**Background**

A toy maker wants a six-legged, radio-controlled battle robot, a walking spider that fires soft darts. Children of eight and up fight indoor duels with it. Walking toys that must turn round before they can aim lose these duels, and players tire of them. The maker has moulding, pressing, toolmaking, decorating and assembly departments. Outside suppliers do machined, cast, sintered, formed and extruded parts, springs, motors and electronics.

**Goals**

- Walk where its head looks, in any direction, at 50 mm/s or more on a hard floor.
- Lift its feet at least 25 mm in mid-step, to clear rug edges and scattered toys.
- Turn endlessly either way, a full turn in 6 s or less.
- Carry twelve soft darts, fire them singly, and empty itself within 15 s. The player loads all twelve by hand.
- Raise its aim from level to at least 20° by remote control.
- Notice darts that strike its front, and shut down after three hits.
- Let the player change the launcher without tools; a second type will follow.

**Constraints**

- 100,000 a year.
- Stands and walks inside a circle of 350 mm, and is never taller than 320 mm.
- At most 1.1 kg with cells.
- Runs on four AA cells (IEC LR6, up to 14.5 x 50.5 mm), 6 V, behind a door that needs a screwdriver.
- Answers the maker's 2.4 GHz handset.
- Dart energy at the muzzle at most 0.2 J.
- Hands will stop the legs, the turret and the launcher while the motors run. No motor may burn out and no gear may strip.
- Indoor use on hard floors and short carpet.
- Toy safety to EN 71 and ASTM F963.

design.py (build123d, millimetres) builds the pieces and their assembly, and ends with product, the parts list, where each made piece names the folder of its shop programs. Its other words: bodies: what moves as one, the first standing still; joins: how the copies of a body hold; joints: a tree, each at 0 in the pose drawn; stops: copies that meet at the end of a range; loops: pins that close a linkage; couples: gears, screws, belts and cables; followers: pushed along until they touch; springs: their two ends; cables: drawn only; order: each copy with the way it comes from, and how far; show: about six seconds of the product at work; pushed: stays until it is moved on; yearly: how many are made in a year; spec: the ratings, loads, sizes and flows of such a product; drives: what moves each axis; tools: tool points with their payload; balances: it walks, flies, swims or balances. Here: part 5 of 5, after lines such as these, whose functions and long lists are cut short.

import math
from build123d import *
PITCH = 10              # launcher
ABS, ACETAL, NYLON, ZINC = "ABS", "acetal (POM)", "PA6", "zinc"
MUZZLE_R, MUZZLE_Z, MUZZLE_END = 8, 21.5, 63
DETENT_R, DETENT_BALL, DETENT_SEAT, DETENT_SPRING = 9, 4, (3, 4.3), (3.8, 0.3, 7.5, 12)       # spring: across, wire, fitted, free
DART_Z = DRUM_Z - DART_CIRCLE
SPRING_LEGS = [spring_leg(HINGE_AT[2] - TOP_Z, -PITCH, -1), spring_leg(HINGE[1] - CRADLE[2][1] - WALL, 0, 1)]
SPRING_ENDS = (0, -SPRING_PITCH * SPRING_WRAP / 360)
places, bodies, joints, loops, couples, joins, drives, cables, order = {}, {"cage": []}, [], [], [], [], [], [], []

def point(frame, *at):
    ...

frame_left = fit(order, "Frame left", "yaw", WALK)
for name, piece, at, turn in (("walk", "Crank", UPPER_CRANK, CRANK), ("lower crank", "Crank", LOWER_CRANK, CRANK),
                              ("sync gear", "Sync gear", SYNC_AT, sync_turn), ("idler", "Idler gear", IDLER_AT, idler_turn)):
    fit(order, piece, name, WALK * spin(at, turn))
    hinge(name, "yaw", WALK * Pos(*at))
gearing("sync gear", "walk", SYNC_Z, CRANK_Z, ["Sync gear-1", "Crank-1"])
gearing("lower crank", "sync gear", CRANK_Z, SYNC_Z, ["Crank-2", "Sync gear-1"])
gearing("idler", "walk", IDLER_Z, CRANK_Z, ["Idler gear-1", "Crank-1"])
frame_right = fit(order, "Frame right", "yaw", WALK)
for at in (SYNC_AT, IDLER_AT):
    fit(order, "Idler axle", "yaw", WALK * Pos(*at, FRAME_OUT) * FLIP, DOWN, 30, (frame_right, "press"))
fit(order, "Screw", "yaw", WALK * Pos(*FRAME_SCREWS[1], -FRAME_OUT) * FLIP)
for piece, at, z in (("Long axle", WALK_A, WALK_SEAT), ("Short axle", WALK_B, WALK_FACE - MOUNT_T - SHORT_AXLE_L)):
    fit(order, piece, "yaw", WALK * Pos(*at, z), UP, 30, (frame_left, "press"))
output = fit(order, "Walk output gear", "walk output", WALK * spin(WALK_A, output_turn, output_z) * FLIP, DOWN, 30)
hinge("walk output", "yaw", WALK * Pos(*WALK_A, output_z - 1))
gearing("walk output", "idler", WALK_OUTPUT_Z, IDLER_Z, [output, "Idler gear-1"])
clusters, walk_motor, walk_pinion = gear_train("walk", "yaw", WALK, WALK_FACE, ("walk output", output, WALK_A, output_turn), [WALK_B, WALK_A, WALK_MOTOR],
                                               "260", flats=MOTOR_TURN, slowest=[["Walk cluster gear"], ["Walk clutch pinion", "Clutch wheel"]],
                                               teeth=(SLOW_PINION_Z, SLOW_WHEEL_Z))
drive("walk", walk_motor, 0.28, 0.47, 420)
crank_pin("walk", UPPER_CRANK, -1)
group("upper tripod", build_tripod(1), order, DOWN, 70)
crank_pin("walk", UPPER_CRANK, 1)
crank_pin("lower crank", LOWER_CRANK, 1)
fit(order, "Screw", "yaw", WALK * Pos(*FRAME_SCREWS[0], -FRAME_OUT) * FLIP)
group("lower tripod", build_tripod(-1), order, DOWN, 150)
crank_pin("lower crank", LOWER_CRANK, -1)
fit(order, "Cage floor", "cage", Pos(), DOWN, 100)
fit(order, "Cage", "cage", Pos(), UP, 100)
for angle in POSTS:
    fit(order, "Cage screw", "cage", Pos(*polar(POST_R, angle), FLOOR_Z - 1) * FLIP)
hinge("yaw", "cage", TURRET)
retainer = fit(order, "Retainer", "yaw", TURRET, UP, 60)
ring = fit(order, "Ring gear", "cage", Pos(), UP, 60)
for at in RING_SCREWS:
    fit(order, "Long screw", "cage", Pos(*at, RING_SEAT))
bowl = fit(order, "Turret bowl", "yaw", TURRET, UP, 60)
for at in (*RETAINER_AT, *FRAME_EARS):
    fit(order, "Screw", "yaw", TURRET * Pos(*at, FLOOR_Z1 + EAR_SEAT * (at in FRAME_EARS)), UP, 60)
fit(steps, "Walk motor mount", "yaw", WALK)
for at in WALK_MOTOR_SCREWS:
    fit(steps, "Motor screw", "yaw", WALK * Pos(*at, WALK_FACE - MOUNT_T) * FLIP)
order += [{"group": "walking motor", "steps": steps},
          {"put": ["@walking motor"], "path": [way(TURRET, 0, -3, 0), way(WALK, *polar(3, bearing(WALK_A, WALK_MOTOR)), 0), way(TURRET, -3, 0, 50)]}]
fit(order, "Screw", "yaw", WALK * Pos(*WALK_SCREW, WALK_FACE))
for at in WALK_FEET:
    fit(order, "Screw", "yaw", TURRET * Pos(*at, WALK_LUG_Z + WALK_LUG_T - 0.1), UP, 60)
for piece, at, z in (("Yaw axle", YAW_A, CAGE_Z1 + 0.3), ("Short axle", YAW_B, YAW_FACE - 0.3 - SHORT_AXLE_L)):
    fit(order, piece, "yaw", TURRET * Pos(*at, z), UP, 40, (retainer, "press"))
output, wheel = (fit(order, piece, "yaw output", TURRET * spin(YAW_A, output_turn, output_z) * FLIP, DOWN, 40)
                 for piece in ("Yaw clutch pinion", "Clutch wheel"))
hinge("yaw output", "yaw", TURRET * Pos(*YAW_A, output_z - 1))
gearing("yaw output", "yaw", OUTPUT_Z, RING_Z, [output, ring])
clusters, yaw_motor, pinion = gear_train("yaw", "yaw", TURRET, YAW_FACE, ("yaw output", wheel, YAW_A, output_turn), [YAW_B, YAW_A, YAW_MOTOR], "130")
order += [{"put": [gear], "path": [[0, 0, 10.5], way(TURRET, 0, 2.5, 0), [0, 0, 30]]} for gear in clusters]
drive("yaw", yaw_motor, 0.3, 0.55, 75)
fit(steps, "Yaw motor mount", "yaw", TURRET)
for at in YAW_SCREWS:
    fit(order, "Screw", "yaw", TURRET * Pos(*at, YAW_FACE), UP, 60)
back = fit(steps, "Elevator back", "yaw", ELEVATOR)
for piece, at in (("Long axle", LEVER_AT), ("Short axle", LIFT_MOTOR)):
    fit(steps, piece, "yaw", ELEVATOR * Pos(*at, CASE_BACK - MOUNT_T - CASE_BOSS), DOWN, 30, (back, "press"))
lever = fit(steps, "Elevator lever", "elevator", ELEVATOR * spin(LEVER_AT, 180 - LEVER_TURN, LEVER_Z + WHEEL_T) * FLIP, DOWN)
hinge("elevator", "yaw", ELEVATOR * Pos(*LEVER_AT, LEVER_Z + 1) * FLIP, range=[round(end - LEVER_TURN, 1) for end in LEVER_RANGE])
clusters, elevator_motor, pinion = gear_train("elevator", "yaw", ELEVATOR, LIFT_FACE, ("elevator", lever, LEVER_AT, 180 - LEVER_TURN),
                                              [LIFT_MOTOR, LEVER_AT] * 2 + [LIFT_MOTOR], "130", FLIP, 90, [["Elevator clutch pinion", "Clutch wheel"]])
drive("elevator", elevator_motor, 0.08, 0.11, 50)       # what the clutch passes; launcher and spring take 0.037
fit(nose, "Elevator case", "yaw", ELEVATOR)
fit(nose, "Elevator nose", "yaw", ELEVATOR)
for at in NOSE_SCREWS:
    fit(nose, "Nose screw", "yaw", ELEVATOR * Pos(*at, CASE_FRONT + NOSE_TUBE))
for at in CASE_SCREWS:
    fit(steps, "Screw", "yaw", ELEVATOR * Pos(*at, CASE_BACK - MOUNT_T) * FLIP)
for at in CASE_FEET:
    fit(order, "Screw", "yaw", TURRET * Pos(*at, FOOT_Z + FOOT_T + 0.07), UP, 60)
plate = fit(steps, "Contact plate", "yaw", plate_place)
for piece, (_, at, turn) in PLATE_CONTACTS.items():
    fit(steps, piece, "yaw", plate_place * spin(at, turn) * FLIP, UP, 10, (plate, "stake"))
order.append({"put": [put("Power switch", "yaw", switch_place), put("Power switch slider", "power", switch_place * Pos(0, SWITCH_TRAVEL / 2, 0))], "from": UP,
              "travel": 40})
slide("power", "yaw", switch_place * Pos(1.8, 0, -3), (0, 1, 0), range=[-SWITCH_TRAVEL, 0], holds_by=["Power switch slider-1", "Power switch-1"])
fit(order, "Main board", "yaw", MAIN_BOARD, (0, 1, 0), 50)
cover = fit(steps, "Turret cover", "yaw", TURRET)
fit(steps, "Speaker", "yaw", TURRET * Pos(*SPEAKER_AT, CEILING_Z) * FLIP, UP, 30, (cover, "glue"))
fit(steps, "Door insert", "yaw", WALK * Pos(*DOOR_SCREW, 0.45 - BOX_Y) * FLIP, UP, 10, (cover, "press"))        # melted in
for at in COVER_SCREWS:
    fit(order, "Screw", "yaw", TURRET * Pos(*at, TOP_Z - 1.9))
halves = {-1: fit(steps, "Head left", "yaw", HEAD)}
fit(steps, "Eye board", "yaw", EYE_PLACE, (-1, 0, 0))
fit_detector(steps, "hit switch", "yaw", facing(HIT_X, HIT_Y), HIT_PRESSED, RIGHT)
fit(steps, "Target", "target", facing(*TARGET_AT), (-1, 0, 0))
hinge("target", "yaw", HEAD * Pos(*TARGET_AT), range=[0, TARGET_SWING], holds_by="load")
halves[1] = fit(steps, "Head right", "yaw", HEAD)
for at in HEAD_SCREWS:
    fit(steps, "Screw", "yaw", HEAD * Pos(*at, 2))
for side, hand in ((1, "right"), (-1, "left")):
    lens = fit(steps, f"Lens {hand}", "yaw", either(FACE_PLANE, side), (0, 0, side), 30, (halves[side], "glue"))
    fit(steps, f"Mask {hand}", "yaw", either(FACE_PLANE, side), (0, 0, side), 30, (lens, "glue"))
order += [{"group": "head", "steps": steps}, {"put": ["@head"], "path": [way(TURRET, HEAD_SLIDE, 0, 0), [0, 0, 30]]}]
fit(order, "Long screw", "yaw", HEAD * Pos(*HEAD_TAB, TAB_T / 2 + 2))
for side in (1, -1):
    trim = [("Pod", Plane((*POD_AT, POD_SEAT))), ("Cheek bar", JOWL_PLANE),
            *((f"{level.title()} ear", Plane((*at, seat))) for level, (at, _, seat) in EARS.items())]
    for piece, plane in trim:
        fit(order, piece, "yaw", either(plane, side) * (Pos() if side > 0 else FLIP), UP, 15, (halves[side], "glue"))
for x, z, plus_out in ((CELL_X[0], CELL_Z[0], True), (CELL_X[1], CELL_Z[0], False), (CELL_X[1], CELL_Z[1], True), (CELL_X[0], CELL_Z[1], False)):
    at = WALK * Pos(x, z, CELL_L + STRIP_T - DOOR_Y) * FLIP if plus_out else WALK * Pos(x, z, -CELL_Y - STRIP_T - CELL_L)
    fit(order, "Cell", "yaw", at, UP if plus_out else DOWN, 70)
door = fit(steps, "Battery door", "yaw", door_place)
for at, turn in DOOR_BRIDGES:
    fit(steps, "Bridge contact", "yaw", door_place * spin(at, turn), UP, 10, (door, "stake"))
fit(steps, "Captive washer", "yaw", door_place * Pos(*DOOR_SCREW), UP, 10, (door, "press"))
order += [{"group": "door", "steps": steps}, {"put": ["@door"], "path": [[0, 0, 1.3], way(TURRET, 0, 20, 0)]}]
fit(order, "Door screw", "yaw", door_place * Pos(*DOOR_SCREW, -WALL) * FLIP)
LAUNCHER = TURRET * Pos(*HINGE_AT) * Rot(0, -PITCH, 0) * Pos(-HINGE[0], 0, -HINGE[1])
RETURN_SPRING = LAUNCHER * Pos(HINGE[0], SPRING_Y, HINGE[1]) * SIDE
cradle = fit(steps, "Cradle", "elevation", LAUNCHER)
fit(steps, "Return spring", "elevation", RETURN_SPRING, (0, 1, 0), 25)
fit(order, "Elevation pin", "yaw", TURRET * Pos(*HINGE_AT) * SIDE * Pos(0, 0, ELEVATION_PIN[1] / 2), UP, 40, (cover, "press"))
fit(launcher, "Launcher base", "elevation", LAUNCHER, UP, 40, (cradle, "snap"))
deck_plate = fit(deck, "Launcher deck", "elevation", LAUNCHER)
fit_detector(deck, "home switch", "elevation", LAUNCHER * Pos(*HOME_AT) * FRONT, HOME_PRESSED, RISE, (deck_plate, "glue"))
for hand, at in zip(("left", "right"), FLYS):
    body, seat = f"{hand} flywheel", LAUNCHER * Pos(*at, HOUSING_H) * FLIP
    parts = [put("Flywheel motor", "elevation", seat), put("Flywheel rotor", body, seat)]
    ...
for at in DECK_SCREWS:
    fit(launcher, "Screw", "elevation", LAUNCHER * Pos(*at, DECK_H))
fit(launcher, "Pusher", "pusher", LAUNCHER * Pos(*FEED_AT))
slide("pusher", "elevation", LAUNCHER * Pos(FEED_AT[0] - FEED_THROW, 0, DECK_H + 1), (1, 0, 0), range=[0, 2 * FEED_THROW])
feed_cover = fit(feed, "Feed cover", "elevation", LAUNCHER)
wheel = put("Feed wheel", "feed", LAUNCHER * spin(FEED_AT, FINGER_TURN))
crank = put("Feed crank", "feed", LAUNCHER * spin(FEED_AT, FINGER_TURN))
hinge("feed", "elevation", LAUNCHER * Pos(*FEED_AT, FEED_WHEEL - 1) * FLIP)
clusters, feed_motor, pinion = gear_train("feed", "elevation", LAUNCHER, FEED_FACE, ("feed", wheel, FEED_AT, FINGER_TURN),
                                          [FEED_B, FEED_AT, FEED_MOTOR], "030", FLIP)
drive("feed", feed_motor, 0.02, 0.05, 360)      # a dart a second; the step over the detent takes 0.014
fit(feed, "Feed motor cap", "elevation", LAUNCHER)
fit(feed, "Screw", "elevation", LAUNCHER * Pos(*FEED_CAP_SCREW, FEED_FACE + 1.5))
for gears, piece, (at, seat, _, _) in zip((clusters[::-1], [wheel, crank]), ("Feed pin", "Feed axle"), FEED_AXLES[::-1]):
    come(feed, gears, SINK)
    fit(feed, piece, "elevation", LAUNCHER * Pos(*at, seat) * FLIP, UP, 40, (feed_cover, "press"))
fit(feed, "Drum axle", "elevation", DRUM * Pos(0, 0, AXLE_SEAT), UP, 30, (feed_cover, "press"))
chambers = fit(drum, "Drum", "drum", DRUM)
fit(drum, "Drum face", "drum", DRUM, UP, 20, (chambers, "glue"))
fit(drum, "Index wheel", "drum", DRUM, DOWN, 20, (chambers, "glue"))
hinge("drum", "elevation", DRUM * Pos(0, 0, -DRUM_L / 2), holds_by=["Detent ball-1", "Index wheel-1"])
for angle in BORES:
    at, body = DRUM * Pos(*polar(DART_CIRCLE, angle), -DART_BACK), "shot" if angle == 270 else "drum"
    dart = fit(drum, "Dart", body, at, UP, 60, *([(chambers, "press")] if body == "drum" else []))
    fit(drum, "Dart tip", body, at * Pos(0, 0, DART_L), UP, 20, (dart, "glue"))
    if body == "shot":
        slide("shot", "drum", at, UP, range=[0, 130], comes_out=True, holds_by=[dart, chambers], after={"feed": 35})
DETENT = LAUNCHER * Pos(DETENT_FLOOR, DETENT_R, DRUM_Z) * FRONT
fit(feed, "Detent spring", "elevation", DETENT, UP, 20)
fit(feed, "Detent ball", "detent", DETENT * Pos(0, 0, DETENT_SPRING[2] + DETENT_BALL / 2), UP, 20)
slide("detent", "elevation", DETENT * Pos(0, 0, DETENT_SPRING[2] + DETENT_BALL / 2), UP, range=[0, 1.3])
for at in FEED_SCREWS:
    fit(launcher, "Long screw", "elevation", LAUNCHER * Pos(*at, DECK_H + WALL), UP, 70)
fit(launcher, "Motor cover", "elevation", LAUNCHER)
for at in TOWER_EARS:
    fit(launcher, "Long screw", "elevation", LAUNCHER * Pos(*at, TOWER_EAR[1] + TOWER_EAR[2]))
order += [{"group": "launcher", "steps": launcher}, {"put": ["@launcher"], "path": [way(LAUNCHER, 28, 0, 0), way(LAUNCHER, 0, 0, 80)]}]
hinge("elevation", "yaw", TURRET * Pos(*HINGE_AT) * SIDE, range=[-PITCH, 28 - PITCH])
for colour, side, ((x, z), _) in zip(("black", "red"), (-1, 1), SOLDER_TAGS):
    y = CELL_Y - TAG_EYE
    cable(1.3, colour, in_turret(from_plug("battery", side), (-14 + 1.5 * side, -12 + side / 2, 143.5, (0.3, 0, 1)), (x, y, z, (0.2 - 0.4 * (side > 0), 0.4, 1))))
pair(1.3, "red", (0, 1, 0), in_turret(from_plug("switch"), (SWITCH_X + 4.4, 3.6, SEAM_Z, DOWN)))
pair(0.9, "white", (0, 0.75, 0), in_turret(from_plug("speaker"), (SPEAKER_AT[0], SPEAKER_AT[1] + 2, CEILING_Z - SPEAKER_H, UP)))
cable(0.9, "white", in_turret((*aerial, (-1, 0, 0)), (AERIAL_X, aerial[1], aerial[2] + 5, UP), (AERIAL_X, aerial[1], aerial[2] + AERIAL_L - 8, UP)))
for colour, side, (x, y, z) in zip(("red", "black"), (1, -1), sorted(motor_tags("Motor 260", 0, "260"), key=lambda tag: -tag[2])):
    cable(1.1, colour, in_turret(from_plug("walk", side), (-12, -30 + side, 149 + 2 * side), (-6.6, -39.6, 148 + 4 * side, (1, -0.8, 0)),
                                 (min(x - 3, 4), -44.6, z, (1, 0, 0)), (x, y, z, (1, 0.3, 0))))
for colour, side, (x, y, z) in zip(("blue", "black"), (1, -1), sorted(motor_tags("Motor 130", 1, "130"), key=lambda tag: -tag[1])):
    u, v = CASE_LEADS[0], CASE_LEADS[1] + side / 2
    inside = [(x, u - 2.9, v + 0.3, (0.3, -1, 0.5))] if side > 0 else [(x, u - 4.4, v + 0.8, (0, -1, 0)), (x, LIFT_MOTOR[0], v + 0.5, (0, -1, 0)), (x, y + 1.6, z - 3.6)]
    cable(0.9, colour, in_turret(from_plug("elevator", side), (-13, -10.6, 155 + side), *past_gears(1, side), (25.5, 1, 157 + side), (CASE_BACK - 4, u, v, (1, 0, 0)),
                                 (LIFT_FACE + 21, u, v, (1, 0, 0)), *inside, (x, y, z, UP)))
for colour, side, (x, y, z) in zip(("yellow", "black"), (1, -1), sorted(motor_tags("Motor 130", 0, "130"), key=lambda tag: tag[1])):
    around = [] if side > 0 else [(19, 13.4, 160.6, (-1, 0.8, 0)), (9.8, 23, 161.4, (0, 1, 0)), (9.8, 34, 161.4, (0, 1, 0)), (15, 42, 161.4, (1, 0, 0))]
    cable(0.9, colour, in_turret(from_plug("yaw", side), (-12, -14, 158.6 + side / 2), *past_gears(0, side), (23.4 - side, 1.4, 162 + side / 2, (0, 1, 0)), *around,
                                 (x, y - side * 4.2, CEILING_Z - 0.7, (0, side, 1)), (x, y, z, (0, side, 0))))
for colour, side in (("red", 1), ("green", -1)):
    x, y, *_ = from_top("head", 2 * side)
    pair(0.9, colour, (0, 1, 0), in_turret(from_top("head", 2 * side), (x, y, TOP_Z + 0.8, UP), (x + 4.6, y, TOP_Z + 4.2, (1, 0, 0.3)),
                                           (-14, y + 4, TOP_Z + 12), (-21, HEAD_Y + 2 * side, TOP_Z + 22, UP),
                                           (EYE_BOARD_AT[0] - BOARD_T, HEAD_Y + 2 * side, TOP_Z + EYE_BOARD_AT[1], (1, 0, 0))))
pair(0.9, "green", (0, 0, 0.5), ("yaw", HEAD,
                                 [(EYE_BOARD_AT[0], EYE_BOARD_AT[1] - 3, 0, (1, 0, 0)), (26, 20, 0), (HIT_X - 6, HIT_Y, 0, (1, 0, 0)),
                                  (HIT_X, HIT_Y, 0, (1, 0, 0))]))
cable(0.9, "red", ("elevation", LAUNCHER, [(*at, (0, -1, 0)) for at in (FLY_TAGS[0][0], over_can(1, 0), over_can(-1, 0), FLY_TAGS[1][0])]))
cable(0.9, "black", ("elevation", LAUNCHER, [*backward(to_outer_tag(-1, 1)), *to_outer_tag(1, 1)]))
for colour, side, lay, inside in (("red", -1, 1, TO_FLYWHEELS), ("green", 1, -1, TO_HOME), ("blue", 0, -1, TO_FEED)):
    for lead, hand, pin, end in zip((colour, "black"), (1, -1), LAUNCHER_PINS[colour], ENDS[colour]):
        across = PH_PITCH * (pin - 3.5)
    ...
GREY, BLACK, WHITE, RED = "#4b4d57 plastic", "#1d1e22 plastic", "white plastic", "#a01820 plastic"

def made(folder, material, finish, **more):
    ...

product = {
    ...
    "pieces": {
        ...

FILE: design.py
        "Flywheel": made("flywheel", ACETAL, BLACK),
        "Motor cover": made("motor_cover", ABS, GREY),
        "Pusher": made("pusher", ACETAL, WHITE),
        "Feed cover": made("feed_cover", ABS, GREY),
        "Feed wheel": made("feed_wheel", ACETAL, WHITE),
        "Feed crank": made("feed_crank", NYLON, WHITE),
        "Feed pinion": made("feed_pinion", NYLON, WHITE),
        "Motor 030": {"bought": "brushed DC motor 030, 6 V 0.12 W 4500 rpm, knurled shaft, capacitor", "finish": "zinc steel", "grams": 10.5},
        "Rotor 030": {"bought": "brushed DC motor 030, 6 V 0.12 W 4500 rpm, knurled shaft, capacitor", "finish": "steel", "grams": 0.3},
        "Feed motor cap": made("feed_motor_cap", ABS, GREY),
        "Feed axle": made("feed_axle", "cold-heading steel C10C", "blackened steel"),
        "Feed pin": made("feed_pin", "cold-heading steel C10C", "blackened steel"),
        "Drum": made("drum", ABS, BLACK),
        "Drum face": made("drum_face", ABS, GREY),
        "Index wheel": made("index_wheel", ABS, BLACK),
        "Dart": made("dart", "foam", "#e4dc62 foam"),
        "Dart tip": made("dart_tip", "TPE", "#d8303c rubber"),
        "Detent spring": made("detent_spring", "spring steel", "steel"),
        "Detent ball": {"bought": "BALL 4"},
        "Drum axle": made("drum_axle", "cold-heading steel C10C", "blackened steel"),
        "Elevation pin": made("elevation_pin", "cold-heading steel C10C", "blackened steel"),
    },
    "bodies": bodies, "joins": joins, "joints": joints, "loops": loops, "couples": couples, "drives": drives, "order": order,
    "followers": [{"joint": "elevation", "between": ["Launcher base-1", "Elevator lever-1"], "toward": -1},
                  {"joint": "drum", "between": ["Index wheel-1", "Feed crank-1"], "pushed": True},
                  {"joint": "pusher", "between": ["Pusher-1", "Feed crank-1"], "pushed": True},
                  {"joint": "detent", "between": ["Detent ball-1", "Index wheel-1"], "toward": 1},
                  {"joint": "hit switch", "between": ["Detector plunger-1", "Target-1"], "toward": 1},
                  {"joint": "home switch", "between": ["Detector plunger-2", "Pusher-1"], "toward": 1}],

    "springs": [{"copy": "Return spring-1", "from": ["yaw", point(RETURN_SPRING, *SPRING_LEGS[0][0], SPRING_ENDS[0])],
                 "to": ["elevation", point(RETURN_SPRING, *SPRING_LEGS[1][0], SPRING_ENDS[1])]},
                {"copy": "Detent spring-1", "from": ["elevation", point(DETENT, 0, 0, 0)], "to": ["detent", point(DETENT, 0, 0, DETENT_SPRING[2])]}],
    "stops": [{"joint": "elevation", "at": -PITCH, "between": ["Cradle-1", "Turret cover-1"]}],
    # Battery rail: 4 x LR6, 6 V, 1.7 A with everything running, through the slide switch, a 2 A resettable fuse and two transistors that block reversed cells.
    # Logic rail: 3.3 V, 50 mA, from the main board's regulator, for controller and radio. The switch cuts every drive.
    # Walking motor (1.6 A stalled, with a thermistor), yaw and elevator motors (0.5 A each): one H-bridge and two leads each.
    # Flywheel motors in parallel, with opposite polarity (1 A stalled; the thermistor on each trips at 0.4 A) and feed motor (0.1 A): one transistor and two leads each.
    # Home switch: two leads to an input of the controller, which stops the feed after each dart. The launcher's six leads end in a plug on the turret's top.
    # Speaker: a transistor and two leads. Eye lamps (40 mA) and hit switch: four cores from a second plug to the eye board, two from there to the switch.
    # Radio: a wire aerial behind the main board, away from cells and copper.
    "cables": cables,
    "tools": [{"on": "Launcher deck-1", "at": point(LAUNCHER, MUZZLE_END, 0, DART_Z), "payload_kg": 0.006}],
    "balances": True,       # it walks: the gait lifts three feet at a time, and the other three hold it up without control
    "spec": {"volts": 6, "grams": 970},
    "show": [{"light": True, "seconds": 0.3},
             {"move": {"walk": 360}, "seconds": 1.2, "steady": True},
             {"move": {"yaw": 60}, "seconds": 1},
             {"move": {"walk": 720}, "seconds": 1.2, "steady": True},
             {"move": {"elevator": -24}, "seconds": 0.6},
             {"move": {"elevator": 35}, "seconds": 1},
             {"move": {"feed": 44, "left flywheel": 720, "right flywheel": 720}, "seconds": 0.3, "steady": True},
             {"move": {"feed": 150, "shot": 28, "left flywheel": 1440, "right flywheel": 1440}, "seconds": 0.4, "steady": True},
             {"move": {"feed": 180, "shot": 130, "left flywheel": 2160, "right flywheel": 2160}, "seconds": 0.3, "steady": True},
             {"move": {"feed": 360}, "seconds": 0.5, "steady": True}],
}
